We need a photomask for labs and small fabs that run contact aligners with 100 mm wafers. It's the flat light stencil between the lamp and a resist-coated wafer, and it prints one layer at true size. This layer is dark nearly everywhere, with light only at the openings. The layers already on the wafer fix the artwork: 0.8 mm square openings on a 4.75 mm pitch, in blocks five across and four deep, three blocks by three at 28.5 mm centres. Keep the two extra blocks, three across and four deep, centred 54.625 mm left and right of the middle, though they mostly miss the wafer. The wafer's alignment crosses sit 42.75 mm left and right of centre, 160 µm across with 40 µm arms.

The aligner's nest is 127.1 to 127.6 mm square and takes up to 2.5 mm of thickness. Three pins locate two edges, and a vacuum groove grips the outer 3 mm of the face. Pins and groove stay 5 mm clear of the corners. The chuck holds the wafer up against the mask, then up to 0.8 bar of vacuum draws them together, so the mask has to seal. Over the wafer, pass at most 0.1% of the lamp's 365 to 436 nm light outside the openings, keep opening edges within 5 µm of the artwork at 20 to 23 °C, and the face flat within 15 µm. It should take a 20 N thumb press in the middle, solvent, sponge and acid-peroxide cleaning, and normal loading without chipping. The operator must see which way round it goes and which face is which.

We'd sell about 2,000 a year across many layouts, only a few copies of each. They wear out, so cost matters: think mid-priced. We have a normal precision-optics workshop (sawing, drilling, grinding, polishing, milling, cleaning, measuring) and outside firms for metalwork, moulding, coatings and lithography.

# The design

**What has to be clear, and what has to be closed**

The mask does two jobs that pull apart. Light must pass at 204 small squares, yet air must not pass anywhere, because contact vacuum is drawn between mask and wafer. A thin metal stencil with real holes could carry 0.8 mm openings, but every hole would leak. The openings therefore have to be optical only: an opaque layer with gaps in it, on an unbroken transparent plate.

The plate could be polyester film, which is cheap. But it grows about 10 ppm for each percent of humidity, so a 10% change moves a point near the wafer's rim by 50 mm × 100 ppm = 5 µm. That is the whole position allowance, and a film can't span the nest flat. So it is a glass plate.

**Which glass**

Fused quartz hardly expands, but it costs much more. Soda-lime glass grows 9 ppm/K. The outermost window that prints whole reaches 49.5 mm from the centre, so over the full 3 K it moves 49.5 mm × 9 ppm × 3 = 1.3 µm. I ask the pattern supplier for size and position within 1 µm. Position then gives 1 µm and half the size error gives 0.5 µm, so an edge is out by 2.8 µm at worst against 5 µm allowed. Soda-lime is enough, and it passes the lamp's light.

**How thick**

Mask glass comes in two grades that the holder can take, 1.5 mm and 2.3 mm. Flatness decides between them. I ask the polisher for 10 µm over 100 mm, which leaves 5 µm of the 15 µm for everything that bends the plate afterwards.

Two things bend it. One is its own weight over a span of about 120 mm. With a plate stiffness of 77 N·m at 2.3 mm, the sag is 0.0041 × 56 Pa × (0.12 m)⁴ / 77 = 0.6 µm. The other is stress in the opaque film. For 100 nm of metal at an estimated 1 GPa, the bow over 100 mm is 3 × 0.77 × 1,000 × 0.0001 × 50² / (72,000 × 2.3²) = 0.0015 mm, or 1.5 µm. Together they make 2.1 µm. Both grow with the inverse square of thickness, so the 1.5 mm grade would bend 5.0 µm and use up the allowance. I take 2.3 mm.

The thumb press is then easy. Spread over a 5 mm radius at the middle, 20 N gives about 7 MPa, against the 27 MPa I allow for a short load on polished glass with no notch.

Contact vacuum is the harsher case. If 0.8 bar acted on the whole unsupported span, the stress would be 0.287 × 0.08 × 120² / 2.3² = 62 MPa, and the plate could break. It survives because the wafer is already up against it and carries it. Only the glass beyond the wafer's rim still spans, at most 35 mm towards a corner, and a plain strip that long would see 0.75 × 0.08 × 35² / 2.3² = 14 MPa. The aligner's sequence has to stay that way.

**The opaque film**

A photographic emulsion is the cheap choice, but it is soft, and this face touches every wafer and is scrubbed with a sponge. Sputtered chromium is hard, sticks to clean glass and bears the solvents and the acid-peroxide clean.

Its thickness follows from the 0.1% limit, which is an optical density of 3. Chromium's extinction coefficient is about 3 at these wavelengths, so at 436 nm, the worst of them, 100 nm gives 4π × 3 × 100 / 436 / 2.3 = 3.8. That passes about 0.02%. Fifty nanometres would give a density of only 1.9 and fail.

I leave the chromium bright, with no anti-reflection layer. It reflects roughly 60% of the light, but in contact, and with windows of 0.8 mm, the stray light does little harm. For fine lines I would add the layer.

The film covers the whole flat of the top face, 126.0 mm square inside the bevels, apart from three corners. The coater holds the plate there by round clips of 8 mm radius, which leave bare glass reaching 6 mm along both edges at the near left, and 4 mm at the far left and near right. The far right corner is coated to its tip.

**Pattern and marks**

The windows follow the artwork and are etched through the film alone, so each is a step of 0.1 µm that a rubber lip seals over. They clear 204 × 0.64 = 131 mm², about 0.8% of the face.

The wafer's crosses have 40 µm arms. Each mask mark is a chromium cross with 20 µm arms between four clear panes of 0.1 mm, which makes a box 0.22 mm across. When the two are centred, 10 µm of the wafer's arm shows on each side of the mask's arm, and the eye judges equal strips well. The box reaches 30 µm beyond each tip of the wafer's 160 µm cross. The price is that the panes print too, so the resist opens over the wafer's crosses. The next process step may then attack them, and the buyer has yet to say whether it may.

**Edges and the way round**

The plate is 126.6 mm square, held between 126.24 and 127.00 mm with any skew of the sides included, so the largest still enters the smallest nest. Both faces have a 0.3 mm bevel at 45° all round, because a sharp glass edge chips against the pins. The upright edges at the corners get the same bevel, at the cost of a little more grinding on each plate. Left sharp, they would be the likeliest place to chip and could cut a hand.

The artwork looks the same after half a turn, so the operator can't go by it. I cut 2 mm off the near right corner, well inside the 5 mm that pins and groove leave free. The cut gives the rotation. Alone it doesn't tell the faces apart, but the clips do. Seen from the film side, going clockwise from the cut, the next corner has the largest bare patch. Seen from the back, the next corner is the fully coated one.

**Making it**

With 2,000 plates a year in many layouts, nothing should need a tool of its own. We scribe and break squares from sheet with stock on the sides, then diamond-grind the edges, the cut corner and the bevels. Both faces are lapped and polished in batches, which asks for parallel faces with nothing raised. The bevels round the faces are ground deep enough that 0.3 mm is left after lapping. Then the plate is cleaned and dried.

The film and pattern go out as one order to a mask coater, who sputters the chromium, spins on resist, writes the artwork by laser, develops, etches, strips, inspects and washes. Laser writing suits a few copies of each layout. There are no bought parts and nothing is assembled.

**Check against the brief**

- Nest and thickness: met, at 126.6 mm in 127.1 mm and 2.3 mm under 2.5 mm. The largest plate has only 0.1 mm to spare, so squareness must be checked too.
- Groove: met, if the coater centres the artwork within 0.3 mm. The nearest window starts 3.5 mm from the plate's edge, or 3.3 mm on the smallest plate, and the groove takes 3 mm.
- Artwork: met, including the extra blocks. The marks sit 42.75 mm left and right of centre, as the wafer's crosses do.
- Sealing: met, with no through openings.
- Contact vacuum: met, at 14 MPa against 27 MPa, but only while the wafer is up against the mask before the vacuum is drawn.
- Light outside the openings: about 0.02% by estimate through the film over the wafer, to be tested on the coated plate. The eight mark panes pass it in full there, which the limit as written doesn't allow: either the buyer accepts them, or they must be covered during exposure. The bare corners and the bevelled rim pass light, but they lie beyond the wafer.
- Edge position: 2.8 µm worked out against 5 µm, to be measured at the coater's inspection.
- Flatness: about 12 µm by estimate against 15 µm, to be measured.
- Thumb press: met, at about 7 MPa.
- Cleaning and chipping: to be tested.
- Way round and face: met, by the cut corner and the order of the bare patches.
- Cost: not costed. The coater's work on small batches needs watching, and its price for a few copies of a layout has to be in the sum before release.

Some weak spots remain. A fall breaks the plate, and contact printing will scratch the film in time. Hydrofluoric acid must be kept away from the glass, and chromium etchant from the film. The four outermost corner windows of the main field lie beyond the wafer's rim, so 176 of its 180 print. The inner columns of the extra blocks overlap the rim by up to 0.5 mm and can leave slivers of open resist there.

design.py (build123d, millimetres) builds the pieces and their assembly, and ends with product, the parts list, where each made piece names the folder of its shop programs. Its other words: bodies: what moves as one, the first standing still; order: each copy with the way it comes from, and how far; yearly: how many are made in a year; spec: the ratings, loads, sizes and flows of such a product.

FILE: design.py
"""Photomask, 5 inch, dark field: a chromium film on polished glass with clear windows, lying film side up."""
from math import sqrt

from build123d import *


# Glass: mask 126.6 x 2.3, for a 5 inch mask nest; both faces are flat and unbroken
SIDE = 126.6
THICK = 2.3  # the standard 0.090 inch grade
BEVEL = 0.3  # round both faces and on the upright edges, against chipping and cut hands
CORNER_CUT = 2  # at the near right corner

# Opaque film: mirror-bright chromium, sputtered on the top face and etched by an outside mask coater
CHROMIUM_NM = 100  # optical density over 3
FILM = CHROMIUM_NM / 1e6

# Bare glass under the coater's three round clips; the far right corner is coated to its tip
CLIP_RADIUS = 8
CLIPS = [  # side in x, side in y, reach along both edges
    (-1, -1, 6),  # near left
    (-1, 1, 4),  # far left
    (1, -1, 4),  # near right
]

# Windows: etched through the film alone, down to the polished glass
WINDOW = 0.8  # side
PITCH = 4.75
COLUMNS, ROWS = 5, 4  # in a block
BLOCKS = 3  # each way
BLOCK_PITCH = 6 * PITCH
SIDE_COLUMNS = 3  # in the short block at each end of the middle row
SIDE_BLOCK_X = 11.5 * PITCH

# Two alignment marks, cross in box: four clear panes round a chromium cross
MARK_X = 9 * PITCH  # to each side, over the wafer
MARK_PANE = 0.1
MARK_LINE = 0.02  # width of the cross's arms


def outline(stock=0):
    """Corners of the plate, with stock on its sides."""
    half = SIDE / 2 + stock
    return [(-half, -half), (half - CORNER_CUT, -half), (half, CORNER_CUT - half), (half, half), (-half, half)]


def clip_centres():
    """Each clip stands on a diagonal, just outside its corner."""
    for x, y, reach in CLIPS:
        out = (SIDE - reach + sqrt(2 * CLIP_RADIUS**2 - reach**2)) / 2
        yield x * out, y * out


def pattern():
    """All that is etched clear: the windows and the alignment marks."""
    with BuildSketch() as clear:
        with GridLocations(BLOCK_PITCH, BLOCK_PITCH, BLOCKS, BLOCKS):
            with GridLocations(PITCH, PITCH, COLUMNS, ROWS):
                Rectangle(WINDOW, WINDOW)
        with Locations((-SIDE_BLOCK_X, 0), (SIDE_BLOCK_X, 0)):
            with GridLocations(PITCH, PITCH, SIDE_COLUMNS, ROWS):
                Rectangle(WINDOW, WINDOW)
        with Locations((-MARK_X, 0), (MARK_X, 0)):
            with GridLocations(MARK_PANE + MARK_LINE, MARK_PANE + MARK_LINE, 2, 2):
                Rectangle(MARK_PANE, MARK_PANE)
    return clear.sketch


def make_plate():
    with BuildPart() as plate:
        # Glass
        with BuildSketch():
            Polygon(*outline(), align=None)
        extrude(amount=THICK)
        chamfer(plate.edges().filter_by(Axis.Z), BEVEL)
        chamfer(plate.edges().filter_by(Plane.XY), BEVEL)
        # Film
        with BuildSketch(Plane.XY.offset(THICK)) as film:
            Rectangle(SIDE - 2 * BEVEL, SIDE - 2 * BEVEL)
            chamfer(film.vertices(), (sqrt(2) - 1) * BEVEL)  # keeps to the flat at the bevelled corners
            with Locations(*clip_centres()):
                Circle(CLIP_RADIUS, mode=Mode.SUBTRACT)
            add(pattern(), mode=Mode.SUBTRACT)
        extrude(amount=FILM)
    return plate.part


if __name__ == "__main__":
    assembly = Compound(children=[
        Location((0, 0, 0)) * make_plate(),  # Plate-1
    ])

product = {
    "name": "Photomask, 5 inch",
    "yearly": 2000,  # plates of this format, in many patterns
    "pieces": {
        "Plate": {"folder": "plate", "material": "soda-lime glass", "finish": "chrome", "inside": "clear"},
    },
    "bodies": {"mask": ["Plate-1"]},
    "order": [{"put": ["Plate-1"]}],
    "spec": {
        "size": [SIDE, SIDE, THICK],
        "grams": 92,
        "mates": [["Plate-1", "mask 126.6"]],
        "wafer": 100,
        "range_c": [20, 23],
    },
}
